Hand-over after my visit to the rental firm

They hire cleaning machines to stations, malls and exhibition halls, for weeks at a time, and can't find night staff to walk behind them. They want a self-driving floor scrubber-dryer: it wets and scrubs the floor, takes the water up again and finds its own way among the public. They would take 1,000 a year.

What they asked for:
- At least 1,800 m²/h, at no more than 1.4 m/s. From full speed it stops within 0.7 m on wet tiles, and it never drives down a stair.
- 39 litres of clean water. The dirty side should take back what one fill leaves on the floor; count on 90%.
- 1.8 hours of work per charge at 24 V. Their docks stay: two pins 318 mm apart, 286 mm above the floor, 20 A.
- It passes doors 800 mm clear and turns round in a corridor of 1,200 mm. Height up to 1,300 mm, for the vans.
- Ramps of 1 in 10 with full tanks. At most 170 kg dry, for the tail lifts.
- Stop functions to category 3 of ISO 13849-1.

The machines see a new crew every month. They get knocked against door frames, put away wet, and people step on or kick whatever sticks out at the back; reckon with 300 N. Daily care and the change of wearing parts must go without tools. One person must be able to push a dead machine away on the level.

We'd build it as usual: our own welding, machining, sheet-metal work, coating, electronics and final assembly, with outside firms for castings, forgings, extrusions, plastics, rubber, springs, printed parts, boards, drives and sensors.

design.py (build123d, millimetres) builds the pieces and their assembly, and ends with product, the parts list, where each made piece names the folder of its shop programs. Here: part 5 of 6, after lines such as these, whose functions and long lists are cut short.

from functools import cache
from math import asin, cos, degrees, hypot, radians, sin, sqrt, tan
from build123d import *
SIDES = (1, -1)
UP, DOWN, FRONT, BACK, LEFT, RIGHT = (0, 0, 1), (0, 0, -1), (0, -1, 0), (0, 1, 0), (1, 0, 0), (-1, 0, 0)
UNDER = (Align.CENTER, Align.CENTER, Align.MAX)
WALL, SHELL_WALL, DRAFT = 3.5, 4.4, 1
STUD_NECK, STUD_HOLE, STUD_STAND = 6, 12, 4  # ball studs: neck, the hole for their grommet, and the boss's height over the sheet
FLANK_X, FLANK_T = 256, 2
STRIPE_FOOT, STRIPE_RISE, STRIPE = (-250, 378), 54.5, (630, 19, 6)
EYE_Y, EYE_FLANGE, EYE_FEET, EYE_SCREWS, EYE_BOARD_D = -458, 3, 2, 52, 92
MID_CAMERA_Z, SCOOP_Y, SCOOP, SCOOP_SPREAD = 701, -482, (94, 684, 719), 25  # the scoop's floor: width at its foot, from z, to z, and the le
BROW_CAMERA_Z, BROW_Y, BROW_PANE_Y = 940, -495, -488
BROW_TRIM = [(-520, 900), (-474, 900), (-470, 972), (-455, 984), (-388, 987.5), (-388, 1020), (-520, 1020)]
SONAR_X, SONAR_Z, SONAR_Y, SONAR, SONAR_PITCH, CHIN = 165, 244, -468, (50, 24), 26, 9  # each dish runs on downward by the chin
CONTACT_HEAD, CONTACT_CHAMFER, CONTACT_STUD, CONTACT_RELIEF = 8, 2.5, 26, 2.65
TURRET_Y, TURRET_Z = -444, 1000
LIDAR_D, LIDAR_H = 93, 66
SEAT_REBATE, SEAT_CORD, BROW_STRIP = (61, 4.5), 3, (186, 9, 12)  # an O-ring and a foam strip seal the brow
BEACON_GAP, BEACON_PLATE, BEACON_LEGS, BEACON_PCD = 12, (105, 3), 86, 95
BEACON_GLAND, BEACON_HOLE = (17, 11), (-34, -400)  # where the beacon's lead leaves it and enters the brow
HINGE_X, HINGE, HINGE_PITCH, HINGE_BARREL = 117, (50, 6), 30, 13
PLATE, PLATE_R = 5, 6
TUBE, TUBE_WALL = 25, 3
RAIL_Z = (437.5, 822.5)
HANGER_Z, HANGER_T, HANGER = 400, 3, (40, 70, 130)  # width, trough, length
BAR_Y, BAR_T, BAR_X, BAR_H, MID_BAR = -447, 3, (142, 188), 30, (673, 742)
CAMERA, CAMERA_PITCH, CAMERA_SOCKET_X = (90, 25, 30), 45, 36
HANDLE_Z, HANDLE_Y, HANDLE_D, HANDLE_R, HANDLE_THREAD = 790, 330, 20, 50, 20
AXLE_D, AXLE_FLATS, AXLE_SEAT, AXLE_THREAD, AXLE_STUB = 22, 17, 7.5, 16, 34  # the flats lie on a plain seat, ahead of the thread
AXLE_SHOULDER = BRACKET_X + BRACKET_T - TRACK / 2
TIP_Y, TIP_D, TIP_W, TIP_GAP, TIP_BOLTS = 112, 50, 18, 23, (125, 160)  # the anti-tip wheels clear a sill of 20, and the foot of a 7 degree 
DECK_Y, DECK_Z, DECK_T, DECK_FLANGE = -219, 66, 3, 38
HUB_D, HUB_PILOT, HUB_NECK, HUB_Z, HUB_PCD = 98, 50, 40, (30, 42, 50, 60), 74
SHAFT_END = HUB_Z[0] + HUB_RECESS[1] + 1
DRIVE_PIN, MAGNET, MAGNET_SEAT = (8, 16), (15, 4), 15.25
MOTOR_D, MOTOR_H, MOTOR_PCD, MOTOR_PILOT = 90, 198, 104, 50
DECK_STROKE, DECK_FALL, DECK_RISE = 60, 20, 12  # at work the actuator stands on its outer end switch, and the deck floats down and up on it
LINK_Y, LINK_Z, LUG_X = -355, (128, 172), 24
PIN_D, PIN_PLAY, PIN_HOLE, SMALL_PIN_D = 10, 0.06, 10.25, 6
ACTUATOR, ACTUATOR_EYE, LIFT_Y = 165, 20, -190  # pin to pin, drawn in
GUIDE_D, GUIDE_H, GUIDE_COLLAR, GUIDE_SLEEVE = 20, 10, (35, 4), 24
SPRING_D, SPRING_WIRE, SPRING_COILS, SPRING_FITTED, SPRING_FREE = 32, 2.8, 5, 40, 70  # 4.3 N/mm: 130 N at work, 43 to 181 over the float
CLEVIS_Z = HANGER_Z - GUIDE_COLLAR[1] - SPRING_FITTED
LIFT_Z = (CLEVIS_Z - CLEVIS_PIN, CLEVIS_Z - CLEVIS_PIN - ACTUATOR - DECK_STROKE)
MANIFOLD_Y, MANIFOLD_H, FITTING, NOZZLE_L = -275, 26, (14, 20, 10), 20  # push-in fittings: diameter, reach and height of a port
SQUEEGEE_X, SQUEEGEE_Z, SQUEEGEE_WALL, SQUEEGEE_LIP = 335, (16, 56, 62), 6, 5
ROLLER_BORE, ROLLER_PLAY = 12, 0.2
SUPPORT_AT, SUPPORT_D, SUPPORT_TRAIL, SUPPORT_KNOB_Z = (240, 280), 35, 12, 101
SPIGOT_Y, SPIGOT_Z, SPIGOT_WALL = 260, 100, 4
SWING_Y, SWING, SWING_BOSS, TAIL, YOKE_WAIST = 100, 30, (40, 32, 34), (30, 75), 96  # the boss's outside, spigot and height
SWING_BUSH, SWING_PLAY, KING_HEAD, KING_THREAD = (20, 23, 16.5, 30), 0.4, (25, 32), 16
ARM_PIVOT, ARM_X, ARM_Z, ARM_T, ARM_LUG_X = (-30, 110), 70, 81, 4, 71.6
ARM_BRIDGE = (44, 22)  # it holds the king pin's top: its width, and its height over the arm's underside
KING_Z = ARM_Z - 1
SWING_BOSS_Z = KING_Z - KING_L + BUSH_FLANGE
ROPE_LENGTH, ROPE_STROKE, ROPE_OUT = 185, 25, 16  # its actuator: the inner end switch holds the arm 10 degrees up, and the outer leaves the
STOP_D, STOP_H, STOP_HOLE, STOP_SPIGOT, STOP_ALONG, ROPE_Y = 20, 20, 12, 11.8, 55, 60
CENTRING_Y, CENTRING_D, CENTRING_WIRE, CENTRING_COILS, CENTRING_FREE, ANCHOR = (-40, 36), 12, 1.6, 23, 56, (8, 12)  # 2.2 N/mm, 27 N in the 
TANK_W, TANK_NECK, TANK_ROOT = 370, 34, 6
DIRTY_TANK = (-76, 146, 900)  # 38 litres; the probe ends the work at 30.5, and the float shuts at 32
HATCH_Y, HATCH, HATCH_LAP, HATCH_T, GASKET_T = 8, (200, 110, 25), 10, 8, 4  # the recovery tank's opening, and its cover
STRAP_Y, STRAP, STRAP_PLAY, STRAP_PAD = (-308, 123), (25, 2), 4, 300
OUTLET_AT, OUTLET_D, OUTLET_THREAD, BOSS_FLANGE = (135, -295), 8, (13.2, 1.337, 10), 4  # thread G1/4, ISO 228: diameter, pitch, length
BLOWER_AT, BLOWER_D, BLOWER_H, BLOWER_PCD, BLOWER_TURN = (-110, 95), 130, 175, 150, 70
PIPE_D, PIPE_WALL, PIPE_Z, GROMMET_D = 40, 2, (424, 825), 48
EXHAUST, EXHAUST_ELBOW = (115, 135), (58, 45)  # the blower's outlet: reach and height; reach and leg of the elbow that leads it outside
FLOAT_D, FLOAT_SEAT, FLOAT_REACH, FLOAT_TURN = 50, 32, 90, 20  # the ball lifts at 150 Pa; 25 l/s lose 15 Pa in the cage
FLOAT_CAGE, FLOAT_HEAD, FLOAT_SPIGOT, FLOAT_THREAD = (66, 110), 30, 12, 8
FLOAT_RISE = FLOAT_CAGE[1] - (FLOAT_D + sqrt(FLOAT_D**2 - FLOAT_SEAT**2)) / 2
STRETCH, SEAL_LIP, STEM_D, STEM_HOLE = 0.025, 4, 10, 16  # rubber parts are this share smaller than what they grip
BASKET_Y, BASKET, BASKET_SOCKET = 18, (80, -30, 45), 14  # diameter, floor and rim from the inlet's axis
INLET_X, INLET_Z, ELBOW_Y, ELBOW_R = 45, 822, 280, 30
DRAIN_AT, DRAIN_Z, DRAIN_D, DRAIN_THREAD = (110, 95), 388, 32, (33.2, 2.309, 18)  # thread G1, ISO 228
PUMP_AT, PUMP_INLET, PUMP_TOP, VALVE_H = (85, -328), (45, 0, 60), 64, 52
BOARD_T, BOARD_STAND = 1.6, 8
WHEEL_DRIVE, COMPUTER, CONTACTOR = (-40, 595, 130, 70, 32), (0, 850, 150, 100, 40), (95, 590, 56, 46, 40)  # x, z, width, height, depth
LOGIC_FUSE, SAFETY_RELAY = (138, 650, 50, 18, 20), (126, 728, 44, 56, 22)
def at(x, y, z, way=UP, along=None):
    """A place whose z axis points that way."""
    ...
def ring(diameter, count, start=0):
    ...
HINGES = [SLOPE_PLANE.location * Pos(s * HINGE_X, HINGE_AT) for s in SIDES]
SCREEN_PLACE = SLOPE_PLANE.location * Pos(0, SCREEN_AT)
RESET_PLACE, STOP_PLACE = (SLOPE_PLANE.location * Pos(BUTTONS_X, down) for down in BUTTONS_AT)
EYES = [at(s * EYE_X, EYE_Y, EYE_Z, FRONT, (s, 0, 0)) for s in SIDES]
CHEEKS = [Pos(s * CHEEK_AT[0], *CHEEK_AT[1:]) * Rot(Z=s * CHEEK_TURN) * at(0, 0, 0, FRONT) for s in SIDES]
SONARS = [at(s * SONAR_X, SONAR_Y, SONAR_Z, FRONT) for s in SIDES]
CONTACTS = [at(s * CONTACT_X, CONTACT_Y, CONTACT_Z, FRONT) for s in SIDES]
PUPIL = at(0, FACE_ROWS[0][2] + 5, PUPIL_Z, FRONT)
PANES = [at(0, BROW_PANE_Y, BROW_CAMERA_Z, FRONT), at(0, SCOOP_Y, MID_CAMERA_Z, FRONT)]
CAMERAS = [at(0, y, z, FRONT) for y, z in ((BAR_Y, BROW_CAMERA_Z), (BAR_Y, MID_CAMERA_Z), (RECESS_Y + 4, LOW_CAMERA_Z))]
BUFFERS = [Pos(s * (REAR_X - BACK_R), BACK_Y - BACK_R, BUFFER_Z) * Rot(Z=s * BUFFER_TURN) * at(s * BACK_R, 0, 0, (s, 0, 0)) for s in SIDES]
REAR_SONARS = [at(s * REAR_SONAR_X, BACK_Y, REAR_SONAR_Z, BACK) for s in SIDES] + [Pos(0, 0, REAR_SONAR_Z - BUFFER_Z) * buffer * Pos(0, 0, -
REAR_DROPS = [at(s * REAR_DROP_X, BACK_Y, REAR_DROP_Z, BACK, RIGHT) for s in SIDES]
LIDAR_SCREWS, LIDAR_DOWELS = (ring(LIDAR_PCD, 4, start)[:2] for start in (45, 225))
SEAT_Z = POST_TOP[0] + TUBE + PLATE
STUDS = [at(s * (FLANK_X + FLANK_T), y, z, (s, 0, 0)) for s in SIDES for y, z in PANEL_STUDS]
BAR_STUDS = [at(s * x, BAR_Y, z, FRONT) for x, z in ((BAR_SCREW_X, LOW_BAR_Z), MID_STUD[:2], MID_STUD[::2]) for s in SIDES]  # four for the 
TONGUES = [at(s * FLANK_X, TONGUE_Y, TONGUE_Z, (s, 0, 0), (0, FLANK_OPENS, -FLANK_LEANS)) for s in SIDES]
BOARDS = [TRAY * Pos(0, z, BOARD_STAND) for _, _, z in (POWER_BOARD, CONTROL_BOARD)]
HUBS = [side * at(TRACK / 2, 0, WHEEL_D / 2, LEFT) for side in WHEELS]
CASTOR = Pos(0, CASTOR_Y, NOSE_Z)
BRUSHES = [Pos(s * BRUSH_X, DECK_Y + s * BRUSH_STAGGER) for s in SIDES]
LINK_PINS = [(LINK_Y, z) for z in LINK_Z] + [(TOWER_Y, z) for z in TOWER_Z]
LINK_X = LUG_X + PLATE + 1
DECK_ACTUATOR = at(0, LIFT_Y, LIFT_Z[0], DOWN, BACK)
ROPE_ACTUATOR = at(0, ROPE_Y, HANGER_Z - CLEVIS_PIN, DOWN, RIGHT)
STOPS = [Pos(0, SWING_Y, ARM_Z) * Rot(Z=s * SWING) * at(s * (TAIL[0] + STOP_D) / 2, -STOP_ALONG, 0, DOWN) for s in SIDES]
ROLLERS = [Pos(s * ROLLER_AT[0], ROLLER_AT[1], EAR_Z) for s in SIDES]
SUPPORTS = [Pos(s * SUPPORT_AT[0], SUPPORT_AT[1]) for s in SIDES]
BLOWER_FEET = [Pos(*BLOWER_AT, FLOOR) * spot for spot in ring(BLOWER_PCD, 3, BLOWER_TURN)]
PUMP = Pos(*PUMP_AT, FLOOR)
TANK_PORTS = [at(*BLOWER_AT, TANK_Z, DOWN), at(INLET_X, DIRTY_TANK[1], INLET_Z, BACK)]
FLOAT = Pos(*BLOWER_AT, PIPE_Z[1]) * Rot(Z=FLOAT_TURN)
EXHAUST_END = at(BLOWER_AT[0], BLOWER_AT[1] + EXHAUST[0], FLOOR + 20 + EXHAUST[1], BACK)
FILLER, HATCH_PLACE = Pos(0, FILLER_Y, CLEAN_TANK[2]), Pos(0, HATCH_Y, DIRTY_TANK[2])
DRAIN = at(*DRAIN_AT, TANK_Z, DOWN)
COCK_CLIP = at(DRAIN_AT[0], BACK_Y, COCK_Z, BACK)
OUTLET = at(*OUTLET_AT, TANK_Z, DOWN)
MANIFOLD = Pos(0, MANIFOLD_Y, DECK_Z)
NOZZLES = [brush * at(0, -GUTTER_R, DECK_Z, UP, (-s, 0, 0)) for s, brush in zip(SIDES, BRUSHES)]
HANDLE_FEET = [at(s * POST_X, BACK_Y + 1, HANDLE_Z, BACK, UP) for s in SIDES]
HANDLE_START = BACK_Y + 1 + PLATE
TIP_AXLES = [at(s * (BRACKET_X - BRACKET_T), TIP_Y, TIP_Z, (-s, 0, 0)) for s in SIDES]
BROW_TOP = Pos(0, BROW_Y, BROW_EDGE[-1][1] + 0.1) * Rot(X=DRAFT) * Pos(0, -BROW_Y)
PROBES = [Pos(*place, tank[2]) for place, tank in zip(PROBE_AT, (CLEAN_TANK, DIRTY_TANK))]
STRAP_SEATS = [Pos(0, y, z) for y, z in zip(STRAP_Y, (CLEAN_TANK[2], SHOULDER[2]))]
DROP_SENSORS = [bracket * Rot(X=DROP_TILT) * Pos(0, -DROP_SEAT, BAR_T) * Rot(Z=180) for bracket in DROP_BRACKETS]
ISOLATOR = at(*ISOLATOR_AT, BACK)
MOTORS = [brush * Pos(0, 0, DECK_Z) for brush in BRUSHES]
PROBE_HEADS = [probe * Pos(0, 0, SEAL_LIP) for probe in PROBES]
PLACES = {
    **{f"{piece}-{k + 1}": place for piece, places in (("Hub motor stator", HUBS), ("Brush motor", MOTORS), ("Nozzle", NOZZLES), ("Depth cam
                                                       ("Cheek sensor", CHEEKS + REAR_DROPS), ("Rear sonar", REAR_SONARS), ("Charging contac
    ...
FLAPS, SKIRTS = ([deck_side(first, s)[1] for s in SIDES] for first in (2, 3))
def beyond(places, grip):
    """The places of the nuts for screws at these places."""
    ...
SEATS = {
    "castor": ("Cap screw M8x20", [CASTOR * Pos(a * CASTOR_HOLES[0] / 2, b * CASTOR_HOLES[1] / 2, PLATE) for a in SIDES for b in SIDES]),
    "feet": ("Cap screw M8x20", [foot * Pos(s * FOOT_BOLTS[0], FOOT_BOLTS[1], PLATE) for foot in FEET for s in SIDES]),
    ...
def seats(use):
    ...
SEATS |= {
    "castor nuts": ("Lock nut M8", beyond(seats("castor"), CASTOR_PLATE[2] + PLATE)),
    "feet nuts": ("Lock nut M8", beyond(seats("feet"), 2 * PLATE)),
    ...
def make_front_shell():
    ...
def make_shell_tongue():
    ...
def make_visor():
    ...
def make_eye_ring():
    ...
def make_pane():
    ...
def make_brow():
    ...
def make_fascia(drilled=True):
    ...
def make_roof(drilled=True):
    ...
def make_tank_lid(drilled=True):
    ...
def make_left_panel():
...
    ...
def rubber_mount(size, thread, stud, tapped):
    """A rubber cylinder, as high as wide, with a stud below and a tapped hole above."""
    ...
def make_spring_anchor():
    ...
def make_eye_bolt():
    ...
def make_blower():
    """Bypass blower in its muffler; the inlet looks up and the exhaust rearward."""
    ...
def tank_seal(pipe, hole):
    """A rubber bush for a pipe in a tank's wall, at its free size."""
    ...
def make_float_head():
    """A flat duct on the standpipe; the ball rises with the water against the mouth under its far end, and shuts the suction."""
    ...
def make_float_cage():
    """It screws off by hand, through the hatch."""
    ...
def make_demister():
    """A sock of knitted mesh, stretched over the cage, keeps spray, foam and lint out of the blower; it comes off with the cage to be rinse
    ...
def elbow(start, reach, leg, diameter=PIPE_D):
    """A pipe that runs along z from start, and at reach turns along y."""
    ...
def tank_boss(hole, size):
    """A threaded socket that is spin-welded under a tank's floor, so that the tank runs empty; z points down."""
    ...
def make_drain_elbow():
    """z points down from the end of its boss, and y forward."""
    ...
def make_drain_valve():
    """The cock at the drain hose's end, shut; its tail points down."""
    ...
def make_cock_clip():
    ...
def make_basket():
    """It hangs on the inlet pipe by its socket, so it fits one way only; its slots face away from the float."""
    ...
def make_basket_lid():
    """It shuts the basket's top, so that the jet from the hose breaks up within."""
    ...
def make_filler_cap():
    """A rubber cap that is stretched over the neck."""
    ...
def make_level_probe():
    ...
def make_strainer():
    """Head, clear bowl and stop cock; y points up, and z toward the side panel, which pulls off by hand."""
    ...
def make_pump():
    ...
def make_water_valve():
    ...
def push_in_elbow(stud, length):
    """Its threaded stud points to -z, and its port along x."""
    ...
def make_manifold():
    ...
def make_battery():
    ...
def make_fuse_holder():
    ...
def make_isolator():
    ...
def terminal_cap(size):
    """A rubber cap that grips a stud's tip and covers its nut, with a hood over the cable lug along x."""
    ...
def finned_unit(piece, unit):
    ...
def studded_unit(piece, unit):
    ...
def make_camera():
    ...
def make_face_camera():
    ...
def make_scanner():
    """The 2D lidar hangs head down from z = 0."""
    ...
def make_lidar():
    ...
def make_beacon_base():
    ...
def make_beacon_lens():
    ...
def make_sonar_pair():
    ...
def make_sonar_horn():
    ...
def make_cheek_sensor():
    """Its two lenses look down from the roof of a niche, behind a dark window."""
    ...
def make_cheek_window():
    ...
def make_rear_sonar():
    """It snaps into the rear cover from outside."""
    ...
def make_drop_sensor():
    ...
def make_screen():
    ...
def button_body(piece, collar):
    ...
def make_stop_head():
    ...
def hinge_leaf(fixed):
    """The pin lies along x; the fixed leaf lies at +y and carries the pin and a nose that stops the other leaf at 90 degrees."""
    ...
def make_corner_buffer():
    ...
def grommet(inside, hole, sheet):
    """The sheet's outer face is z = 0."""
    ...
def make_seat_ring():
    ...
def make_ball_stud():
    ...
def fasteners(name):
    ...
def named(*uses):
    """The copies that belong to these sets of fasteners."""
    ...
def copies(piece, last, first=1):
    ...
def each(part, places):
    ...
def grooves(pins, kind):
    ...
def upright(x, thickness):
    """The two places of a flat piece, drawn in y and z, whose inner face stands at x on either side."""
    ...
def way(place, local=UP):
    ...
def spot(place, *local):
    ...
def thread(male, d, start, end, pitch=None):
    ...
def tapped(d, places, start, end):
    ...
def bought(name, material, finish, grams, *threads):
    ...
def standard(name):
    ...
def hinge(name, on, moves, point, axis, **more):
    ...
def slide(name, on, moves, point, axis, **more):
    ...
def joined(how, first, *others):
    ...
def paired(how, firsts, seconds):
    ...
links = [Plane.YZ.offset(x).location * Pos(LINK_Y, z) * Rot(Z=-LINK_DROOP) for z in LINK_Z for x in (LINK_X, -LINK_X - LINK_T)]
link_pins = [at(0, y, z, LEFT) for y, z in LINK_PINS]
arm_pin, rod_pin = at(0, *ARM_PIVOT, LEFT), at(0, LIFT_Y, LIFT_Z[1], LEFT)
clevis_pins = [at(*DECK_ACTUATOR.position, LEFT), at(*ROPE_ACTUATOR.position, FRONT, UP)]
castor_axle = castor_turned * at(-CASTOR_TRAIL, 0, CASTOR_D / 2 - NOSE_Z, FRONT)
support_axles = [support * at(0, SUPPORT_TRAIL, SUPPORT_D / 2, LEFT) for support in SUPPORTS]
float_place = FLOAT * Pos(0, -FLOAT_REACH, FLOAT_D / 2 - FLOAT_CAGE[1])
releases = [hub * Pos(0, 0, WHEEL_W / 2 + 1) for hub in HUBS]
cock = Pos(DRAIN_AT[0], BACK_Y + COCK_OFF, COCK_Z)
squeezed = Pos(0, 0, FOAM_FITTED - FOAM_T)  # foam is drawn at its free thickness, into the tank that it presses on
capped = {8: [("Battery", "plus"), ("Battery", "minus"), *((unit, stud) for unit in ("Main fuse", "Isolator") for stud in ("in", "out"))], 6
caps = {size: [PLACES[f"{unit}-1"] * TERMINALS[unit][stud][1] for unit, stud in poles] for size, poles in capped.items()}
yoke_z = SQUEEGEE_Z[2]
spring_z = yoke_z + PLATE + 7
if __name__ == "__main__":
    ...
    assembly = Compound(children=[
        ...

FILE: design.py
        *each(make_link(), links),  # Link
        *each(flanged_bush(PIN_D, PIN_D + 2, 7, 18), [at(s * LINK_X, y, z, (-s, 0, 0)) for y, z in LINK_PINS for s in SIDES] + [at(s * ARM_LUG_X, *ARM_PIVOT, (-s, 0, 0)) for s in SIDES]),  # Link bush
        *each(make_link_pin(), link_pins),  # Link pin
        arm_pin * make_arm_pin(),  # Arm pin-1
        rod_pin * make_rod_pin(),  # Rod pin-1
        *each(make_clevis_pin(), clevis_pins),  # Clevis pin
        *each(e_clip(PIN_D), grooves(link_pins, "link") + grooves([arm_pin], "arm") + grooves([rod_pin], "rod")),  # Large clip
        *each(e_clip(SMALL_PIN_D), grooves([pin * Rot(Z=90) for pin in clevis_pins], "clevis")),  # Small clip
        *each(sleeve(16, 10.2, 13), [at(s * LUG_X, LIFT_Y, LIFT_Z[1], (-s, 0, 0)) for s in SIDES]),  # Rod spacer
        DECK_ACTUATOR * actuator_body(ACTUATOR),  # Actuator body-1
        DECK_ACTUATOR * Pos(0, 0, ACTUATOR + DECK_STROKE) * actuator_rod(ACTUATOR),  # Actuator rod-1
        ROPE_ACTUATOR * actuator_body(ROPE_LENGTH),  # Rope actuator body-1
        ROPE_ACTUATOR * Pos(0, 0, ROPE_LENGTH + ROPE_OUT) * actuator_rod(ROPE_LENGTH),  # Rope actuator rod-1
        *each(make_clevis(), (Pos(0, LIFT_Y, CLEVIS_Z), Pos(0, ROPE_Y, HANGER_Z) * Rot(Z=90))),  # Clevis
        Pos(0, LIFT_Y, CLEVIS_Z) * make_deck_spring(),  # Deck spring-1
        Pos(0, LIFT_Y, CLEVIS_Z) * shoulder_screw(SPRING_FITTED + DECK_FALL + GUIDE_H),  # Spring screw-1
        *each(make_brush_motor(), MOTORS),  # Brush motor
        *each(make_brush_shaft(), MOTORS),  # Brush motor shaft
        *each(make_brush_hub(), BRUSHES),  # Brush hub
        *each(rod(*DRIVE_PIN), [brush * pin * Pos(0, 0, HUB_Z[1] - HUB_Z[2]) for brush in BRUSHES for pin in HUB_PINS]),  # Drive pin
        *each(rod(*MAGNET), [brush * seat * Pos(0, 0, -MAGNET[1]) for brush in BRUSHES for seat in HUB_MAGNETS]),  # Magnet
        *each(make_brush(), BRUSHES),  # Brush
        MANIFOLD * make_manifold(),  # Manifold-1
        *each(push_in_elbow(8, NOZZLE_L), NOZZLES),  # Nozzle
        *each(make_side_skirt(), SKIRTS),  # Side skirt
        *each(make_skirt_strip(), SKIRTS),  # Skirt strip
        *each(make_front_flap(), FLAPS),  # Front flap
        *each(make_flap_strip(), FLAPS),  # Flap strip

        Location() * make_squeegee_arm(),  # Squeegee arm-1
        Pos(0, SWING_Y, ARM_Z + ARM_BRIDGE[1]) * make_arm_bridge(),  # Arm bridge-1
        Pos(0, SWING_Y, KING_Z) * make_king_pin(),  # King pin-1
        Pos(0, 0, yoke_z) * make_yoke(),  # Yoke-1
        Pos(0, SWING_Y, SWING_BOSS_Z) * make_swing_boss(),  # Swing boss-1
        *each(flanged_bush(*SWING_BUSH), (at(0, SWING_Y, SWING_BOSS_Z, DOWN), Pos(0, SWING_Y, SWING_BOSS_Z + SWING_BOSS[2]))),  # Swing bush
        *each(make_swing_stop(), STOPS),  # Swing stop
        Pos(0, ROPE_Y, ARM_Z + ARM_T) * make_eye_bolt(),  # Eye bolt-1
        *each(make_spring_anchor(), (at(0, CENTRING_Y[0], ARM_Z, DOWN), Pos(0, CENTRING_Y[1], yoke_z + PLATE))),  # Spring anchor
        at(0, CENTRING_Y[0] + ANCHOR[0] / 2, spring_z, BACK) * make_centring_spring(),  # Centring spring-1
        Location() * make_squeegee_plate(),  # Squeegee plate-1
        Location() * make_front_wall(),  # Front wall-1
        Location() * make_rear_wall(),  # Rear wall-1
        *each(make_weld_boss(), WELD_BOSSES),  # Weld boss
        Pos(0, SPIGOT_Y, SQUEEGEE_Z[1]) * make_hose_spigot(),  # Hose spigot-1
        Location() * make_front_blade(),  # Front blade-1
        Location() * make_rear_blade(),  # Rear blade-1
        Location() * make_front_band(),  # Front band-1
        Location() * make_rear_band(),  # Rear band-1
        *each(star_knob(16), [clamp * Pos(0, 0, PLATE) for clamp in CLAMPS]),  # Clamp knob
        *each(rod(8, 45, 0.6), [roller * Pos(0, 0, -13) for roller in ROLLERS]),  # Roller stud
        *each(sleeve(ROLLER_BORE, 8.2, 20), ROLLERS),  # Roller sleeve
        *each(make_guide_roller(), [roller * Pos(0, 0, 0.2) for roller in ROLLERS]),  # Guide roller
        *each(make_support_stem(), SUPPORTS),  # Support stem
        *each(make_support_fork(), [support * Rot(Z=-90) for support in SUPPORTS]),  # Support fork
        *each(castor_wheel(SUPPORT_D, 15, 17.6, 4), support_axles),  # Support wheel
        *each(star_knob(0), [support * Pos(0, 0, SUPPORT_KNOB_Z) for support in SUPPORTS] + [roller * Pos(0, 0, 22) for roller in ROLLERS]),  # Support knob

        Location() * make_clean_tank(),  # Clean tank-1
        Location() * make_recovery_tank(),  # Recovery tank-1
        FILLER * Pos(0, 0, TANK_NECK) * make_filler_cap(),  # Filler cap-1
        FILLER * squeezed * make_filler_seal(),  # Filler seal-1
        HATCH_PLACE * squeezed * make_sump_seal(),  # Sump seal-1
        HATCH_PLACE * make_hatch_gasket(),  # Hatch gasket-1
        HATCH_PLACE * Pos(0, 0, GASKET_T) * make_hatch_cover(),  # Hatch cover-1
        HATCH_PLACE * Pos(0, 0, GASKET_T + HATCH_T) * star_knob(16),  # Clamp knob-3
        Pos(INLET_X, BASKET_Y, INLET_Z) * make_basket(),  # Basket-1
        Pos(INLET_X, BASKET_Y, INLET_Z + BASKET[2]) * make_basket_lid(),  # Basket lid-1
        *each(make_strap_pad(), [seat * squeezed for seat in STRAP_SEATS]),  # Strap pad
        Pos(0, STRAP_Y[0], RAIL_Z[1] + TUBE / 2) * make_clean_strap(),  # Clean strap-1
        Pos(0, STRAP_Y[1], RAIL_Z[1] + TUBE / 2) * make_recovery_strap(),  # Recovery strap-1
        *each(tank_seal(PIPE_D, GROMMET_D), TANK_PORTS),  # Pipe seal
        *each(tank_seal(STEM_D, STEM_HOLE), PROBES),  # Stem seal
        Pos(*BLOWER_AT, PIPE_Z[0]) * make_standpipe(),  # Standpipe-1
        FLOAT * make_float_head(),  # Float head-1
        FLOAT * Pos(0, -FLOAT_REACH) * make_float_cage(),  # Float cage-1
        FLOAT * Pos(0, -FLOAT_REACH) * make_demister(),  # Demister-1
        float_place * Sphere(FLOAT_D / 2),  # Float ball-1
        TANK_PORTS[1] * elbow(BASKET_Y + BASKET[0] / 2 - DIRTY_TANK[1], ELBOW_Y - DIRTY_TANK[1], 75),  # Inlet elbow-1
        DRAIN * tank_boss(DRAIN_D - 2 * PIPE_WALL, DRAIN_THREAD),  # Drain boss-1
        DRAIN * Pos(0, 0, BOSS_FLANGE + DRAIN_THREAD[2]) * make_drain_elbow(),  # Drain elbow-1
        cock * make_drain_valve(),  # Drain valve-1
        COCK_CLIP * make_cock_clip(),  # Pipe clip-1
        OUTLET * tank_boss(OUTLET_D, OUTLET_THREAD),  # Outlet boss-1
        PLACES["Outlet elbow-1"] * push_in_elbow(OUTLET_THREAD[0], OUTLET_THREAD[2] - 1),  # Outlet elbow-1
        *each(rubber_mount(20, 6, 18, 6), BLOWER_FEET),  # Blower mount
        PLACES["Blower-1"] * make_blower(),  # Blower-1
        *each(sleeve(PIPE_D + 8, PIPE_D * (1 - STRETCH), 40), (Pos(*BLOWER_AT, PIPE_Z[0] - 22), EXHAUST_END * Pos(0, 0, -20))),  # Pipe coupler
        EXHAUST_END * elbow(1, *EXHAUST_ELBOW),  # Exhaust elbow-1
        PLACES["Strainer-1"] * make_strainer(),  # Strainer-1
        PUMP * make_pump(),  # Pump-1
        PLACES["Water valve-1"] * make_water_valve(),  # Water valve-1
        *each(make_level_probe(), PROBE_HEADS),  # Level probe

        PLACES["Battery-1"] * make_battery(),  # Battery-1
        PLACES["Main fuse-1"] * make_fuse_holder(),  # Main fuse-1
        ISOLATOR * make_isolator(),  # Isolator-1
        *each(rubber_mount(15, 4, 10, 5), seats("tray nuts")),  # Tray mount
        Location() * make_tray(),  # Tray-1
        BOARDS[0] * make_power_board(),  # Power board-1
        BOARDS[1] * make_control_board(),  # Control board-1
        PLACES["Wheel drive-1"] * finned_unit("Wheel drive", WHEEL_DRIVE),  # Wheel drive-1
        PLACES["Computer-1"] * finned_unit("Computer", COMPUTER),  # Computer-1
        PLACES["Contactor-1"] * studded_unit("Contactor", CONTACTOR),  # Contactor-1
        PLACES["Logic fuse-1"] * studded_unit("Logic fuse", LOGIC_FUSE),  # Logic fuse-1
        PLACES["Safety relay-1"] * studded_unit("Safety relay", SAFETY_RELAY),  # Safety relay-1
        *each(terminal_cap(8), caps[8]),  # Terminal cap M8
        *each(terminal_cap(6), caps[6]),  # Terminal cap M6
        Pos(0, 0, BROW_CAMERA_Z) * make_sensor_bar(),  # Sensor bar-1
        PLACES["Low bar-1"] * make_low_bar(),  # Low bar-1
        Pos(0, 0, MID_CAMERA_Z) * make_middle_bar(),  # Middle bar-1
        *each(make_camera(), CAMERAS),  # Depth camera
        PLACES["Scanner-1"] * make_scanner(),  # Scanner-1
        *each(make_drop_sensor(), DROP_SENSORS),  # Drop sensor
        PLACES["Lidar-1"] * make_lidar_seat(),  # Lidar seat-1
        *each(rod(4, 32), [Pos(0, TURRET_Y, SEAT_Z - PLATE) * dowel for dowel in LIDAR_DOWELS]),  # Lidar dowel
        PLACES["Lidar-1"] * make_lidar(),  # Lidar-1
        PLACES["Beacon base-1"] * make_beacon_plate(),  # Beacon plate-1
        PLACES["Beacon base-1"] * make_beacon_base(),  # Beacon base-1

        PLACES["Beacon base-1"] * make_beacon_lens(),  # Beacon lens-1

        Location() * make_fascia(),  # Fascia-1
        *each(make_sonar_pair(), SONARS),  # Ultrasonic pair
        *each(make_sonar_horn(), [sonar * Pos(s * SONAR_PITCH / 2, 0) for sonar in SONARS for s in SIDES]),  # Ultrasonic horn
        *each(make_charging_contact(), CONTACTS),  # Charging contact
        Location() * make_visor(),  # Visor-1
        *each(make_eye_ring(), EYES),  # Eye ring
        *each(make_eye_board(), [eye * Pos(0, 0, -EYE_FLANGE - EYE_FEET - BOARD_T) for eye in EYES]),  # Eye board
        *each(make_cheek_sensor(), CHEEKS + REAR_DROPS),  # Cheek sensor
        *each(make_cheek_window(), CHEEKS + REAR_DROPS),  # Cheek window
        PUPIL * make_face_camera(),  # Face camera-1
        Location() * make_brow(),  # Brow-1
        Pos(0, TURRET_Y, TURRET_Z - SEAT_REBATE[1]) * make_seat_ring(),  # Seat ring-1
        BROW_TOP * Pos(*BEACON_HOLE) * grommet(4.5, 11.3, WALL),  # Beacon grommet-1
        BROW_TOP * Pos(0, BROW_TRIM[4][0] + 0.2, -WALL) * Box(*BROW_STRIP, align=UNDER),  # Brow strip-1
        *each(make_pane(), PANES),  # Pane
        Location() * make_front_shell(),  # Front shell-1
        *each(make_shell_tongue(), TONGUES),  # Shell tongue
        *each(make_flank(), upright(FLANK_X, FLANK_T)),  # Flank
        *each(make_stripe(), [side * Pos(*STRIPE_FOOT) * Rot(Z=STRIPE_RISE) for side in upright(FLANK_X + FLANK_T, STRIPE[2])]),  # Stripe
        *each(grommet(STUD_NECK, STUD_HOLE, FLANK_T), STUDS),  # Panel grommet
        *each(grommet(STUD_NECK, STUD_HOLE, BAR_T), BAR_STUDS),  # Bar grommet
        *each(make_ball_stud(), STUDS + BAR_STUDS),  # Ball stud
        Location() * make_left_panel(),  # Left panel-1
        Location() * make_right_panel(),  # Right panel-1
        Location() * make_rear_cover(),  # Rear cover-1
        *each(make_rear_sonar(), REAR_SONARS),  # Rear sonar
        *each(make_corner_buffer(), BUFFERS),  # Corner buffer
        Pos(0, HANDLE_START, HANDLE_Z) * make_handle(),  # Handle-1
        *each(make_handle_foot(), HANDLE_FEET),  # Handle foot
        Location() * make_roof(),  # Roof-1
        Location() * make_tank_lid(),  # Tank lid-1
        *each(hinge_leaf(True), HINGES),  # Hinge fixed leaf
        *each(hinge_leaf(False), HINGES),  # Hinge moving leaf
        SCREEN_PLACE * make_screen(),  # Touchscreen-1
        STOP_PLACE * button_body("Stop button", 11),  # Stop button-1
        STOP_PLACE * make_stop_head(),  # Stop button head-1
        RESET_PLACE * button_body("Reset button", 3),  # Reset button-1
        *each(sleeve(29, 22, 6), beyond((STOP_PLACE, RESET_PLACE), WALL)),  # Button nut

        *fasteners("Cap screw M4x35"),  # Cap screw M4x35
        *fasteners("Cap screw M8x16"),  # Cap screw M8x16
        *fasteners("Cap screw M8x20"),  # Cap screw M8x20
        *fasteners("Cap screw M10x16"),  # Cap screw M10x16
        *fasteners("Button screw M3x8"),  # Button screw M3x8
        *fasteners("Button screw M4x6"),  # Button screw M4x6
        *fasteners("Button screw M4x8"),  # Button screw M4x8
        *fasteners("Button screw M5x8"),  # Button screw M5x8
        *fasteners("Button screw M5x10"),  # Button screw M5x10
        *fasteners("Button screw M5x16"),  # Button screw M5x16
        *fasteners("Button screw M5x20"),  # Button screw M5x20
        *fasteners("Button screw M6x8"),  # Button screw M6x8
        *fasteners("Button screw M6x10"),  # Button screw M6x10
        *fasteners("Button screw M8x20"),  # Button screw M8x20
        *fasteners("Countersunk screw M3x8"),  # Countersunk screw M3x8
        *fasteners("Countersunk screw M5x16"),  # Countersunk screw M5x16
        *fasteners("Tapping screw 4.2x16"),  # Tapping screw 4.2x16
        *fasteners("Thumb screw M5x12"),  # Thumb screw M5x12
        *fasteners("Nut M8"),  # Nut M8
        *fasteners("Lock nut M5"),  # Lock nut M5
        *fasteners("Lock nut M6"),  # Lock nut M6
        *fasteners("Lock nut M8"),  # Lock nut M8
        *fasteners("Lock nut M16"),  # Lock nut M16
        *fasteners("Rivet nut M4"),  # Rivet nut M4
        *fasteners("Rivet nut M5"),  # Rivet nut M5
        *fasteners("Insert M5x9.5"),  # Insert M5x9.5
        *fasteners("Clinch nut M4"),  # Clinch nut M4
        *fasteners("Clinch nut M5"),  # Clinch nut M5
        *fasteners("Standoff M3x10"),  # Standoff M3x10
        *fasteners("Hexagon standoff M3x12"),  # Hexagon standoff M3x12
        *fasteners("Large washer M5"),  # Large washer M5
        *fasteners("Large washer M8"),  # Large washer M8
        *fasteners("Large washer M10"),  # Large washer M10
        *fasteners("Thick washer M8"),  # Thick washer M8
        *fasteners("Spring washer M8"),  # Spring washer M8
        *fasteners("Washer M16"),  # Washer M16
        *fasteners("Brass nut M8"),  # Brass nut M8
    ])

    made = [
        ("mild steel S235", "#1c1d1f paint", ["Chassis", "Bumper carrier", "Link lug", "Arm lug", "Scanner plate", "Camera bracket", "Isolator bracket", "Drop bracket", "Short post", "Wheel bracket", "Foot", "Front post",
                                              "Rear post", "Rail", "Cross bar", "Top bar", "Shelf", "Hanger", "Rope hanger", "Spring guide", "Lidar plate", "Long post", "Flank", "Skirt strip", "Flap strip",
                                              "Tip arm", "Handle post", "Handle foot", "Strainer plate"]),
        ("stainless steel 304", "stainless steel", ["Deck", "Deck lug", "Link", "Squeegee arm", "Arm bridge", "King pin", "Swing stop", "Yoke", "Swing boss", "Front band", "Rear band", "Clean strap", "Recovery strap"]),
        ("stainless steel 303", "stainless steel", ["Link pin", "Arm pin", "Rod pin", "Clevis pin"]),
        ("stainless steel 304", "stainless steel", ["Deck spring", "Centring spring"]),
        ("aluminium 6061-T6", "aluminium", ["Clevis", "Brush hub", "Lidar seat"]),
        ("aluminium 6063-T6", "#1c1d1f paint", ["Handle"]),
        ("aluminium 5052-H32", "aluminium", ["Tray", "Sensor bar", "Middle bar", "Low bar", "Shell tongue"]),
        ("aluminium 5052-H32", "#1c1d1f paint", ["Beacon plate"]),
        ("aluminium 5052-H32", "#8d9092 paint", ["Squeegee plate", "Front wall", "Rear wall"]),
        ("aluminium 6061-T6", "#8d9092 paint", ["Weld boss", "Hose spigot"]),  # as bought; welding leaves them about half as strong
        ("brass C360", "nickel", ["Charging contact"]),
        ("ABS", "#f1f1ef plastic", ["Front shell", "Left panel", "Right panel"]),
        ("ABS", "#222326 plastic", ["Fascia", "Brow", "Roof", "Tank lid", "Rear cover"]),
        ("PC", "#08080a plastic", ["Visor"]),
        ("acrylic", "#ffd21e plastic", ["Eye ring"]),
        ("acrylic", "#101014 plastic", ["Pane"]),
        ("acrylic", "#b9841c plastic", ["Stripe"]),
        ("acrylic", "clear", ["Hatch cover"]),
        ("foam", "black rubber", ["Hatch gasket", "Sump seal", "Filler seal", "Strap pad"]),  # closed-cell EPDM
        ("HDPE", "#d9dee2 plastic", ["Clean tank"]),
        ("HDPE", "#55595e plastic", ["Recovery tank"]),
        ("PVC", "grey plastic", ["Standpipe"]),
        ("acetal (POM)", "#b4b7ba plastic", ["Guide roller"]),
        ("FR4", "green plastic", ["Power board", "Control board", "Eye board"]),
        ("rubber EPDM", "black rubber", ["Front flap"]),
        ("rubber NR", "#e0457f rubber", ["Side skirt"]),
        ("rubber NR", "#8e2f35 rubber", ["Front blade", "Rear blade"]),
    ]
    hub_motor = "servo hub motor 24 V 300 W, 160 x 50 polyurethane tyre, 15 N m, 1400-line encoder, spring-applied brake with hand release and release contact, 1 NC"
    brush_motor = "DC motor 24 V 250 W with planetary gearbox 15:1, 200 rpm, 10 N m, shaft 20 with key"
    actuator, rope_actuator = (f"electric linear actuator 24 V, {newtons} N, {speed} mm/s, stroke {stroke}, with end switches" for newtons, speed, stroke in ((750, 10, DECK_STROKE), (1500, 5, ROPE_STROKE)))
    castor = "heavy-duty plate caster, sealed races, wheel 75 x 30 polyurethane on aluminium, trail 30, 100 high, 180 kg"
    support = "stem castor 35 x 15 polyurethane, stem M8 x 65"
    friction_hinge = "torque hinge 50 x 50, 1 N m, for M5, stop at 90 degrees"
    beacon = "LED beacon with sounder 24 V 2 W"
    stop_button = "sealed mushroom stop switch, short body, head 40, twist release, 2 NC"
    sonar = "sealed ultrasonic ranging module 5 V, two transducers"
    float_valve = "float shut-off for a pipe of 40, ball 50, screw-off cage with a demister sock"
    basket = "strainer basket 80 x 75 with a lid and a push-on socket for a pipe of 40"
    cheek_sensor = "sealed infrared time-of-flight drop sensor 5 V, range 4 m, 100 Hz, beam at 45 degrees to its window"
    black, steel = "#1c1d1f plastic", "stainless steel"
    origin = (0, 0, 0)
    shoulder_thread = thread(True, 10, origin, (0, 0, -16))
    drain_socket, outlet_socket = (thread(False, d, (0, 0, BOSS_FLANGE + length), (0, 0, BOSS_FLANGE), pitch) for d, pitch, length in (DRAIN_THREAD, OUTLET_THREAD))
    drain_stud, outlet_stud = (thread(True, d, origin, (0, 0, short - length), pitch) for (d, pitch, length), short in ((DRAIN_THREAD, 2), (OUTLET_THREAD, 1)))
    units = {
        "Hub motor stator": bought(hub_motor, "steel", "zinc steel", 2200, thread(True, AXLE_THREAD, (0, 0, AXLE_SHOULDER - AXLE_SEAT), (0, 0, AXLE_SHOULDER - AXLE_STUB))),
        "Hub motor wheel": bought(hub_motor, "aluminium and polyurethane", "#a9abad plastic", 1700),
        "Brake release": bought(hub_motor, "aluminium", "#a9abad plastic", 10),
        "Tip wheel": bought("plain-bore wheel 50 x 18, bore 12, 80 kg", "PA6", black, 32),
        "Tip axle": bought("shoulder screw 12 x 20, M10, ISO 7379, A2", steel, steel, 42, shoulder_thread),
        "Castor plate": bought(castor, "zinc steel", "blackened steel", 230),
        "Castor fork": bought(castor, "zinc steel", "blackened steel", 255),
        "Castor wheel": bought(castor, "polyurethane on aluminium", black, 200),
        "Bumper": bought("pressure-sensitive safety edge 25 x 24, formed, 8k2", "rubber EPDM", "#222326 rubber", 380),
        "Link bush": bought("flanged plain bush 10 x 12 x 7, flange 18, plastic", "filled pa6 with solid lubricant", "dark grey plastic", 0.6),
        "Guide bush": bought("flanged plain bush 12 x 14 x 9, flange 20, plastic", "filled pa6 with solid lubricant", "dark grey plastic", 0.8),
        "Swing bush": bought("flanged plain bush 20 x 23 x 16.5, flange 30, plastic", "filled pa6 with solid lubricant", "dark grey plastic", 2.8),
        "Large clip": {"bought": "DIN6799 8"},
        "Small clip": {"bought": "DIN6799 5"},
        "Rod spacer": bought("spacer sleeve 16 x 10.2 x 13", "PA6", "white plastic", 2),
        "Actuator body": bought(actuator, "aluminium and zinc", "aluminium", 670),
        "Actuator rod": bought(actuator, "chromed steel, bronze-bushed eye", "chrome", 220),
        "Rope actuator body": bought(rope_actuator, "aluminium and zinc", "aluminium", 680),
        "Rope actuator rod": bought(rope_actuator, "chromed steel, bronze-bushed eye", "chrome", 230),
        "Spring screw": bought("shoulder screw 12 x 70, M10, ISO 7379, A2", steel, steel, 87, shoulder_thread),
        "Brush motor": bought(brush_motor, "steel and aluminium", "black paint", 5500, *tapped(6, ring(MOTOR_PCD, 4, 45), 0, 10)),
        "Brush motor shaft": bought(brush_motor, steel, steel, 260, *tapped(8, [Pos(0, 0, SHAFT_END - DECK_Z)], 0, 19)),
        "Drive pin": bought("half-length grooved pin 8 x 16, ISO 8745, A1", steel, steel, 7),  # its three ridges stand 0.1 proud
        "Lidar dowel": {"bought": "ISO2338 4x32"},
        "Magnet": {"bought": "MAGNET 15x4"},
        "Brush": bought("disc brush 235, nylon tufts, water ring, steel keeper ring", "PP and steel", "#3a3c40 plastic", 750),
        "Nozzle": bought("push-in bulkhead elbow M8 for tube 8", "brass", "nickel", 40, thread(True, 8, origin, (0, 0, -NOZZLE_L))),
        "Manifold": bought("push-in manifold for tube 8, one inlet, two outlets", "PBT", black, 18),
        "Blower mount": bought("rubber buffer mount 20 x 20 M6, stud 18 mm and tapped hole", "rubber", "black rubber", 20, thread(True, 6, origin, (0, 0, -18)), *tapped(6, [Pos()], 20, 14)),
        "Tray mount": bought("rubber buffer mount 15 x 15 M4, stud 10 mm and tapped hole", "rubber", "black rubber", 8, thread(True, 4, origin, (0, 0, -10)), *tapped(4, [Pos()], 15, 10)),
        "Eye bolt": bought("eye bolt M8, 140 kg, steel C15E, zinc-plated", "forged steel C15E", "zinc steel", 50, thread(True, 8, origin, (0, 0, -13))),
        "Spring anchor": bought("spring anchor post M4, 8 x 12", steel, steel, 5, thread(True, 4, origin, (0, 0, -5))),
        "Clamp knob": bought("star knob 40, M8x16 stud, DIN 6336", "pa6, glass-filled", black, 28, thread(True, 8, origin, (0, 0, -16))),
        "Support knob": bought("star knob 40, M8 bush, DIN 6336", "pa6, glass-filled", black, 22, *tapped(8, [Pos()], 0, 14)),
        "Roller stud": bought("threaded stud DIN 976 M8 x 45", steel, steel, 14, thread(True, 8, origin, (0, 0, 45))),
        "Roller sleeve": bought("spacer sleeve 12 x 8.2 x 20", steel, steel, 9),
        "Support stem": bought(support, steel, steel, 45, thread(True, 8, (0, 0, 51), (0, 0, SUPPORT_KNOB_Z + 14))),
        "Support fork": bought(support, steel, steel, 35),
        "Support wheel": bought(support, "polyurethane on nylon", "grey plastic", 14),
        "Basket": bought(basket, "PP", "grey plastic", 40),
        "Basket lid": bought(basket, "PP", "grey plastic", 12),
        "Pipe seal": bought("pipe-to-tank seal for a pipe of 40, hole 48", "rubber EPDM", "black rubber", 14),
        "Stem seal": bought("pipe-to-tank seal for a stem of 10, hole 16", "rubber EPDM", "black rubber", 3),
        "Filler cap": bought("vented rubber end cap for a neck of 100", "rubber EPDM", "black rubber", 70),
        "Pipe coupler": bought("rubber pipe sleeve 40 x 40", "rubber EPDM", "black rubber", 26),
        "Float head": bought(float_valve, "PVC", "grey plastic", 60, thread(True, FLOAT_CAGE[0], (0, -FLOAT_REACH, 0), (0, -FLOAT_REACH, -FLOAT_THREAD), 2)),
        "Float cage": bought(float_valve, "PVC", "grey plastic", 35, thread(False, FLOAT_CAGE[0], origin, (0, 0, -FLOAT_THREAD), 2)),
        "Float ball": bought(float_valve, "PP", "red plastic", 30),
        "Demister": bought(float_valve, "PP", "white plastic", 20),
        "Inlet elbow": bought("hose elbow 40, long leg", "PVC", black, 110),
        "Exhaust elbow": bought("hose elbow 40", "PVC", black, 30),
        "Drain boss": bought("spin-weld tank socket G1", "HDPE", "grey plastic", 16, drain_socket),
        "Outlet boss": bought("spin-weld tank socket G1/4", "HDPE", "white plastic", 6, outlet_socket),
        "Outlet elbow": bought("push-in swivel elbow G1/4 with face seal, for tube 8", "brass", "nickel", 42, outlet_stud),
        "Drain elbow": bought("swivel elbow, male G1 with face seal, hose tail 32", "PVC", "grey plastic", 65, drain_stud),
        "Drain valve": bought("plastic drain cock DN25, hose tail 32", "PVC", "dark grey plastic", 120),
        "Pipe clip": bought("snap-in pipe clip 36", "PP", black, 6),
        "Blower": bought("bypass vacuum blower 24 V 350 W, two stages, with muffler", "steel and aluminium", "aluminium", 3200),
        "Strainer": bought("water strainer with stop cock and screw-off bowl, push-in 8", "PP", "white plastic", 60),
        "Pump": bought("diaphragm water pump 24 V 30 W, 2 l/min, 3 bar", "steel and PP", "black paint", 750, thread(False, 13.2, (0, 0, PUMP_TOP), (0, 0, PUMP_TOP - 10), 1.337)),
        "Water valve": bought("solenoid water valve G1/4, 24 V 6 W, normally shut", "brass", "brass", 190, thread(True, 13.2, origin, (0, 0, -9), 1.337)),
        "Level probe": bought("capacitive level sensor 5 V, output 0 to 3 V, stem 10 x 400", "PP", "white plastic", 45),
        "Battery": bought("LiFePO4 battery pack 24 V 60 Ah in a steel case, with BMS protection, CAN gauge, thermistor and a fused, switched charge port", "steel", "#27476e paint", 16000),
        "Main fuse": bought("MEGA fuse 80 A 32 V in its holder", "PA6", black, 110),
        "Logic fuse": bought("blade fuse 10 A 32 V in a holder with studs M5", "PA6", black, 30),
        "Isolator": bought("battery isolator switch 48 V 200 A", "PA6", "#c0281e plastic", 220, *tapped(5, [Pos(s * 26, s * 26) for s in SIDES], -3, -13)),
        "Contactor": bought("DC contactor 100 A with precharge resistor and mirror contact, coil 24 V 4 W", "PA6", black, 420),
        "Safety relay": bought("configurable two-channel safety relay 24 V 3 W, category 3: inputs for contacts, an 8k2 edge and a scanner; three output pairs, each with monitored or automatic reset", "PA6", "yellow plastic", 90),
        **{f"Terminal cap M{size}": bought(f"insulating cap for a terminal stud M{size}", "rubber EPDM", "black rubber", size / 4) for size in caps},
        "Wheel drive": bought("two-axis servo drive 24 V, 2 x 20 A peak, CANopen, two-channel safe torque off, limited speed and direction, brake outputs", "aluminium", "black paint", 480),
        "Computer": bought("fanless navigation computer 24 V 40 W with radio module and inertial unit", "aluminium", "aluminium", 1100),
        "Depth camera": bought("colour depth camera 90 x 25 x 30, USB 5 V", "aluminium", "black paint", 98, *tapped(3, [Pos(s * CAMERA_PITCH / 2, 0) for s in SIDES], 0, 6)),
        "Face camera": bought("colour camera module, USB 5 V", "ABS", black, 10),
        "Scanner": bought("2D lidar 56 x 56 x 60, 24 V 3 W, USB data, protective field with two self-tested outputs", "PC", "#101014 plastic", 170, *tapped(3, [Pos(s * 22, -20) for s in SIDES], 0, -6)),
        "Lidar": bought("3D lidar, 16 lines, 93 x 66, power over Ethernet 9 W", "aluminium", "#08080a paint", 720, *tapped(4, LIDAR_SCREWS, 0, 9), *tapped(3, ring(BEACON_LEGS, 4, 45), LIDAR_H, LIDAR_H - 7)),
        "Drop sensor": bought("infrared time-of-flight drop sensor 5 V, range 2 m", "ABS", black, 12),
        "Beacon base": bought(beacon, "ABS", "#222326 plastic", 130, thread(False, 76, (0, 0, 36), (0, 0, 29), 1.5)),
        "Beacon lens": bought(beacon, "PC", "#e8232a plastic", 40, thread(True, 76, (0, 0, 36), (0, 0, 30), 1.5)),
        "Ultrasonic pair": bought(sonar, "ABS", "#101014 plastic", 24),
        "Ultrasonic horn": bought(sonar, "ABS", "#5d6a70 plastic", 2),
        "Cheek sensor": bought(cheek_sensor, "ABS", "#222326 plastic", 20),
        "Cheek window": bought(cheek_sensor, "PC", "#222326 plastic", 2),
        "Rear sonar": bought("sealed snap-in ultrasonic sensor 5 V for a hole of 18, beam 110 x 50 degrees", "ABS", "#222326 plastic", 8),
        "Panel grommet": bought("rubber grommet 6 x 12 for a ball stud, sheet of 2", "rubber EPDM", "black rubber", 1),
        "Bar grommet": bought("rubber grommet 6 x 12 for a ball stud, sheet of 3", "rubber EPDM", "black rubber", 1),
        "Cable grommet": bought("rubber grommet 24 x 30 for plate of 5", "rubber EPDM", "black rubber", 4),
        "Actuator grommet": bought("rubber grommet 36 x 42 for plate of 5", "rubber EPDM", "black rubber", 5),
        "Beacon grommet": bought("rubber grommet 4.5 x 11 for a wall of 3.5", "rubber EPDM", "black rubber", 1),
        "Seat ring": bought("O-ring 60 x 3", "rubber EPDM", "black rubber", 2),
        "Tie mount": bought("self-adhesive cable tie mount 19 x 19", "PA6", black, 0.7),
        "Brow strip": bought("self-adhesive closed-cell sealing strip 9 x 12", "foam", "black rubber", 2),
        "Ball stud": bought("ball stud 7.4 with a thread-forming screw 4.2", steel, steel, 5, thread(True, 4.2, (0, 0, 4), (0, 0, 14), -1.9)),
        "Corner buffer": bought("self-adhesive corner buffer 32 x 18", "rubber", "black rubber", 16),
        "Hinge fixed leaf": bought(friction_hinge, "zinc die-cast", "black paint", 85),
        "Hinge moving leaf": bought(friction_hinge, "zinc die-cast", "black paint", 49),
        "Touchscreen": bought("7 inch touchscreen with loudspeaker, USB-C 5 V, with sealing tape", "glass and ABS", "#101014 plastic", 330),
        "Stop button": bought(stop_button, "PA6", "yellow plastic", 42, thread(True, 22, origin, (0, 0, -14), 1.5)),
        "Stop button head": bought(stop_button, "PA6", "red plastic", 14),
        "Reset button": bought("flat push button 22 mm, 1 NO", steel, steel, 30, thread(True, 22, origin, (0, 0, -14), 1.5)),
        "Button nut": bought("fixing ring M22 x 1.5", "PA6", "grey plastic", 4, thread(False, 22, origin, (0, 0, 6), 1.5)),
    }

    threads = {"Charging contact": [thread(True, 8, (0, 0, -CONTACT_RELIEF), (0, 0, -CONTACT_STUD))]}

    chassis_parts = ["Bumper carrier-1", *copies("Link lug", 2), *copies("Arm lug", 2), "Scanner plate-1", "Isolator bracket-1", *copies("Drop bracket", 2), *copies("Short post", 4)]
    squeegee_parts = ["Front wall-1", "Rear wall-1", "Hose spigot-1", *copies("Weld boss", 6)]
    hands = ((1, "left"), (2, "right"))
    upper_pin, lower_pin = ((0, LIFT_Y, z) for z in LIFT_Z)
    rope_range, arm_ratio = [ROPE_OUT - ROPE_STROKE, ROPE_OUT], degrees(1 / (ROPE_Y - ARM_PIVOT[0]))

    product = {
        "name": "Autonomous floor scrubber-dryer",
        "yearly": 1000,
        "pieces": {
            **{name: {"folder": name.lower().replace(" ", "_"), "material": material, "finish": finish, **({"threads": threads[name]} if name in threads else {})} for material, finish, names in made for name in names},
            **units,
            **{piece: standard(piece) for piece, _ in SEATS.values()},
        },
        "bodies": {
            "frame": ["Chassis-1"],
            **{f"{hand} wheel": [f"Hub motor wheel-{k}"] for k, hand in hands},
            **{f"{hand} {body}": [f"{piece}-{k}"] for k, hand in hands for body, piece in (("brake release", "Brake release"), ("tip wheel", "Tip wheel"))},
            "castor fork": ["Castor fork-1"],
            "castor wheel": ["Castor wheel-1"],
            "lower links": ["Link-1", "Link-2", "Link bush-1", "Link bush-2", "Link bush-5", "Link bush-6"],
            "upper links": ["Link-3", "Link-4", "Link bush-3", "Link bush-4", "Link bush-7", "Link bush-8"],
            "deck": ["Deck-1", "Manifold-1", *copies("Nozzle", 2), "Rod pin-1", *copies("Large clip", 12, 11), *copies("Link pin", 4, 3), *copies("Large clip", 8, 5), *named("motors", "skirts", "skirt nuts", "nozzles", "manifold"),
                     *(name for piece in ("Deck lug", "Brush motor", "Rod spacer", "Side skirt", "Skirt strip", "Front flap", "Flap strip") for name in copies(piece, 2))],
            "spring clevis": ["Clevis-1", "Spring screw-1", "Clevis pin-1", *copies("Small clip", 2)],
            "deck actuator": ["Actuator body-1"],
            "deck rod": ["Actuator rod-1"],
            **{f"{hand} brush": [f"Brush motor shaft-{k}", f"Brush hub-{k}", f"Brush-{k}", *copies("Drive pin", 3 * k, 3 * k - 2), *copies("Magnet", 3 * k, 3 * k - 2), *named("hubs", "hub washers")[k - 1::2]] for k, hand in hands},
            "rope rod": ["Rope actuator rod-1"],
            "arm": ["Squeegee arm-1", "Arm pin-1", *copies("Large clip", 10, 9), "Arm bridge-1", "King pin-1", "Eye bolt-1", "Spring anchor-1", "Centring spring-1", *copies("Swing stop", 2), *named("swing washer", "swing", "rope eye")],
            "squeegee": ["Yoke-1", "Swing boss-1", "Spring anchor-2", "Squeegee plate-1", *squeegee_parts, "Front blade-1", "Rear blade-1", "Front band-1", "Rear band-1", *named("bands", "roller washers", "supports"), *copies("Support knob", 4, 3),
                         *(name for piece in ("Swing bush", "Clamp knob", "Roller stud", "Roller sleeve", "Support stem", "Support knob") for name in copies(piece, 2))],
            **{f"{hand} {body}": [f"{piece}-{k}"] for k, hand in hands for body, piece in (("roller", "Guide roller"), ("support fork", "Support fork"), ("support wheel", "Support wheel"))},
            "float": ["Float ball-1"],
            "lid": ["Tank lid-1", *copies("Hinge moving leaf", 2), *named("lid leaves", "lid leaf nuts")],
        },
        "joins": [
            # MAG fillet welds on the chassis and the frame; TIG on the stainless deck, arm and yoke and on the aluminium squeegee
            *joined("weld", "Chassis-1", *chassis_parts), *joined("weld", "Scanner plate-1", "Camera bracket-1"),
            *paired("weld", copies("Foot", 4), copies("Front post", 2) + copies("Rear post", 2)),
            *(join for k in (1, 2) for join in joined("weld", f"Front post-{k}", f"Rail-{k}", f"Rail-{k + 2}", "Cross bar-1", "Cross bar-2", "Top bar-1")
              + joined("weld", f"Rear post-{k}", f"Rail-{k}", f"Rail-{k + 2}", "Cross bar-3", "Top bar-2", *copies("Long post", 3 * k - 1, 3 * k - 2), *copies("Long post", 2 * k + 6, 2 * k + 5), *copies("Handle post", 2 * k, 2 * k - 1))
              + joined("weld", f"Rail-{k}", "Cross bar-4", "Shelf-1", f"Long post-{3 * k}")),
            *joined("weld", "Shelf-1", "Hanger-1", "Rope hanger-1"), *joined("weld", "Hanger-1", "Spring guide-1"), *joined("weld", "Rail-1", "Strainer plate-1"),
            *joined("weld", "Deck-1", *copies("Deck lug", 2)), *joined("weld", "Yoke-1", "Swing boss-1"), *joined("weld", "Squeegee arm-1", *copies("Swing stop", 2), "King pin-1", "Arm bridge-1"),
            *joined("weld", "Arm bridge-1", "King pin-1"), *joined("weld", "Squeegee plate-1", *squeegee_parts),
            # The plastic bushes are sold over size, and are drawn as pressed in
            *paired("press", copies("Link bush", 10), 2 * copies("Link", 4) + copies("Arm lug", 2)), *joined("press", "Swing boss-1", *copies("Swing bush", 2)), *joined("press", "Spring guide-1", *copies("Guide bush", 2)),
            *(join for k in (1, 2) for join in joined("press", f"Brush hub-{k}", *copies("Drive pin", 3 * k, 3 * k - 2)) + joined("glue", f"Brush hub-{k}", *copies("Magnet", 3 * k, 3 * k - 2))
              + joined("magnet", f"Brush-{k}", *copies("Magnet", 3 * k, 3 * k - 2))),
            *joined("press", "Visor-1", *named("face inserts")), *joined("press", "Brow-1", *named("brow inserts")),  # the inserts are knurled and melted in
            # Setting folds a rivet nut's neck to a collar behind the wall; they are drawn unset
            *paired("crimp", named("tray nuts", "frame nuts"), sorted(2 * copies("Cross bar", 2)) + 3 * copies("Front post", 2) + 2 * copies("Rail", 4, 3) + 4 * ["Top bar-1"] + 2 * ["Top bar-2"]),
            *paired("press", named("flank nuts", "tongue nuts"), copies("Flank", 2) + copies("Shell tongue", 2)), *joined("press", "Tray-1", *named("standoffs", "unit nuts")), *joined("press", "Deck-1", *named("skirt nuts")), *joined("press", "Lidar seat-1", *copies("Lidar dowel", 2)),
            # Seals, caps and the coupler grip by their stretched rubber, and come off by hand
            *joined("press", "Recovery tank-1", *copies("Pipe seal", 2), "Stem seal-2"), *joined("press", "Clean tank-1", "Filler cap-1", "Stem seal-1"),
            *([f"Terminal cap M{size}-{k + 1}", f"{unit}-1", "press"] for size, poles in capped.items() for k, (unit, _) in enumerate(poles)),
            *paired("press", ["Standpipe-1", "Inlet elbow-1", *copies("Level probe", 2)], copies("Pipe seal", 2) + copies("Stem seal", 2)),
            *joined("press", "Pipe coupler-1", "Standpipe-1", "Blower-1"), *joined("press", "Pipe coupler-2", "Exhaust elbow-1", "Blower-1"),
            *joined("press", "Lidar seat-1", "Seat ring-1"), *joined("press", "Basket-1", "Inlet elbow-1", "Basket lid-1"), *joined("press", "Float cage-1", "Demister-1"), *joined("glue", "Standpipe-1", "Float head-1"),  # the head with solvent cement
            *paired("weld", ["Outlet boss-1", "Drain boss-1"], ["Clean tank-1", "Recovery tank-1"]),  # spin-welded
            *paired("glue", [*copies("Strap pad", 2), "Filler seal-1", "Sump seal-1", "Hatch gasket-1", "Brow strip-1"], ["Clean strap-1", "Recovery strap-1", "Roof-1", "Roof-1", "Hatch cover-1", "Brow-1"]),  # self-adhesive foam
            *joined("rests", "Recovery tank-1", "Hatch gasket-1"), *joined("snap", "Pipe clip-1", "Drain valve-1"), *joined("snap", "Brow-1", "Beacon grommet-1"), *joined("snap", "Rear cover-1", *copies("Rear sonar", 4)),
            *joined("glue", "Front shell-1", *copies("Shell tongue", 2)),  # with methacrylate adhesive, in a jig
            *paired("glue", copies("Tie mount", 7), 4 * ["Rail-2"] + 3 * ["Cross bar-3"]),
            *paired("glue", copies("Roller stud", 2), copies("Weld boss", 2)),  # with thread-locking adhesive, so that only the knob comes off
            # Panes, stripes and small sensors are bonded with acrylic sealing tape
            *paired("glue", copies("Pane", 2), ["Brow-1", "Front shell-1"]),
            *paired("glue", copies("Stripe", 2), copies("Flank", 2)), *joined("glue", "Bumper carrier-1", "Bumper-1"), *joined("glue", "Rear cover-1", *copies("Corner buffer", 2), *copies("Cheek sensor", 4, 3)),
            *joined("glue", "Visor-1", *copies("Cheek sensor", 2), "Face camera-1"), *joined("glue", "Fascia-1", *copies("Ultrasonic pair", 2)), *joined("glue", "Roof-1", "Touchscreen-1"),
            *paired("snap", copies("Panel grommet", 10), 5 * ["Flank-1"] + 5 * ["Flank-2"]), *paired("snap", copies("Bar grommet", 6), 2 * ["Low bar-1"] + 4 * ["Middle bar-1"]),
            *paired("snap", copies("Ball stud", 16), copies("Panel grommet", 10) + copies("Bar grommet", 6)), *joined("snap", "Chassis-1", "Cable grommet-1", "Actuator grommet-1"),
        ],
        "joints": [
            *(hinge(f"{hand} wheel", "frame", f"{hand} wheel", spot(HUBS[k - 1]), LEFT) for k, hand in hands),
            *(hinge(f"{hand} brake release", f"{hand} wheel", f"{hand} brake release", spot(releases[k - 1]), way(HUBS[k - 1]), range=[0, 90], holds_by=[f"Hub motor wheel-{k}", f"Brake release-{k}"]) for k, hand in hands),
            *(hinge(f"{hand} tip wheel", "frame", f"{hand} tip wheel", spot(TIP_AXLES[k - 1], 0, 0, TIP_W / 2), LEFT) for k, hand in hands),
            hinge("castor swivel", "frame", "castor fork", spot(CASTOR, 0, 0, -9), UP),
            hinge("castor wheel", "castor fork", "castor wheel", spot(castor_axle), way(castor_axle)),
            slide("deck float", "frame", "spring clevis", (0, LIFT_Y, HANGER_Z), UP, range=[-DECK_FALL, DECK_RISE]),
            hinge("actuator pivot", "spring clevis", "deck actuator", upper_pin, LEFT),
            slide("deck lift", "deck actuator", "deck rod", lower_pin, UP, range=[0, DECK_STROKE], after={"deck float": -DECK_FALL}),
            hinge("lower links", "frame", "lower links", (0, *LINK_PINS[0]), LEFT),
            hinge("upper links", "frame", "upper links", (0, *LINK_PINS[1]), LEFT),
            hinge("deck pivot", "lower links", "deck", (0, *LINK_PINS[2]), LEFT),
            *(hinge(f"{hand} brush", "deck", f"{hand} brush", spot(BRUSHES[k - 1], 0, 0, DECK_Z), UP) for k, hand in hands),
            slide("squeegee lift", "frame", "rope rod", spot(ROPE_ACTUATOR, 0, 0, 130), UP, range=rope_range),
            hinge("squeegee arm", "frame", "arm", (0, *ARM_PIVOT), LEFT, range=[arm_ratio * end for end in rope_range]),
            hinge("squeegee swing", "arm", "squeegee", (0, SWING_Y, yoke_z + 9), UP, range=[-SWING, SWING]),
            *(joint for k, hand in hands for joint in (
                hinge(f"{hand} roller", "squeegee", f"{hand} roller", spot(ROLLERS[k - 1], 0, 0, 10), UP),
                hinge(f"{hand} support swivel", "squeegee", f"{hand} support fork", spot(SUPPORTS[k - 1], 0, 0, 42), UP),
                hinge(f"{hand} support wheel", f"{hand} support fork", f"{hand} support wheel", spot(support_axles[k - 1]), LEFT))),
            slide("float", "frame", "float", spot(float_place), UP, range=[0, FLOAT_RISE], holds_by="load"),
            hinge("lid", "frame", "lid", spot(HINGES[0], 0, 0, HINGE_BARREL / 2), RIGHT, range=[0, 90], holds_by=["Hinge fixed leaf-1", "Hinge moving leaf-1"]),
        ],
        "loops": [{"between": ["upper links", "deck"], "at": (0, *LINK_PINS[3]), "axis": LEFT}, {"between": ["deck rod", "deck"], "at": lower_pin, "axis": LEFT}],
        # The rope only pulls: at work it is run out slack, and the squeegee rides on its support wheels
        "couples": [{"follows": "squeegee arm", "drive": "squeegee lift", "ratio": arm_ratio, "cable": True}],
        "stops": [
            {"joint": "squeegee swing", "at": SWING, "between": ["Yoke-1", "Swing stop-1"]},
            {"joint": "squeegee swing", "at": -SWING, "between": ["Yoke-1", "Swing stop-2"]},
            {"joint": "deck float", "at": -DECK_FALL, "between": ["Spring screw-1", "Guide bush-2"]},
            {"joint": "deck float", "at": DECK_RISE, "between": ["Clevis-1", "Guide bush-1"]},
            {"joint": "lid", "at": 0, "between": ["Tank lid-1", "Roof-1"]},
            {"joint": "lid", "at": 90, "between": ["Hinge moving leaf-1", "Hinge fixed leaf-1"]},
        ],
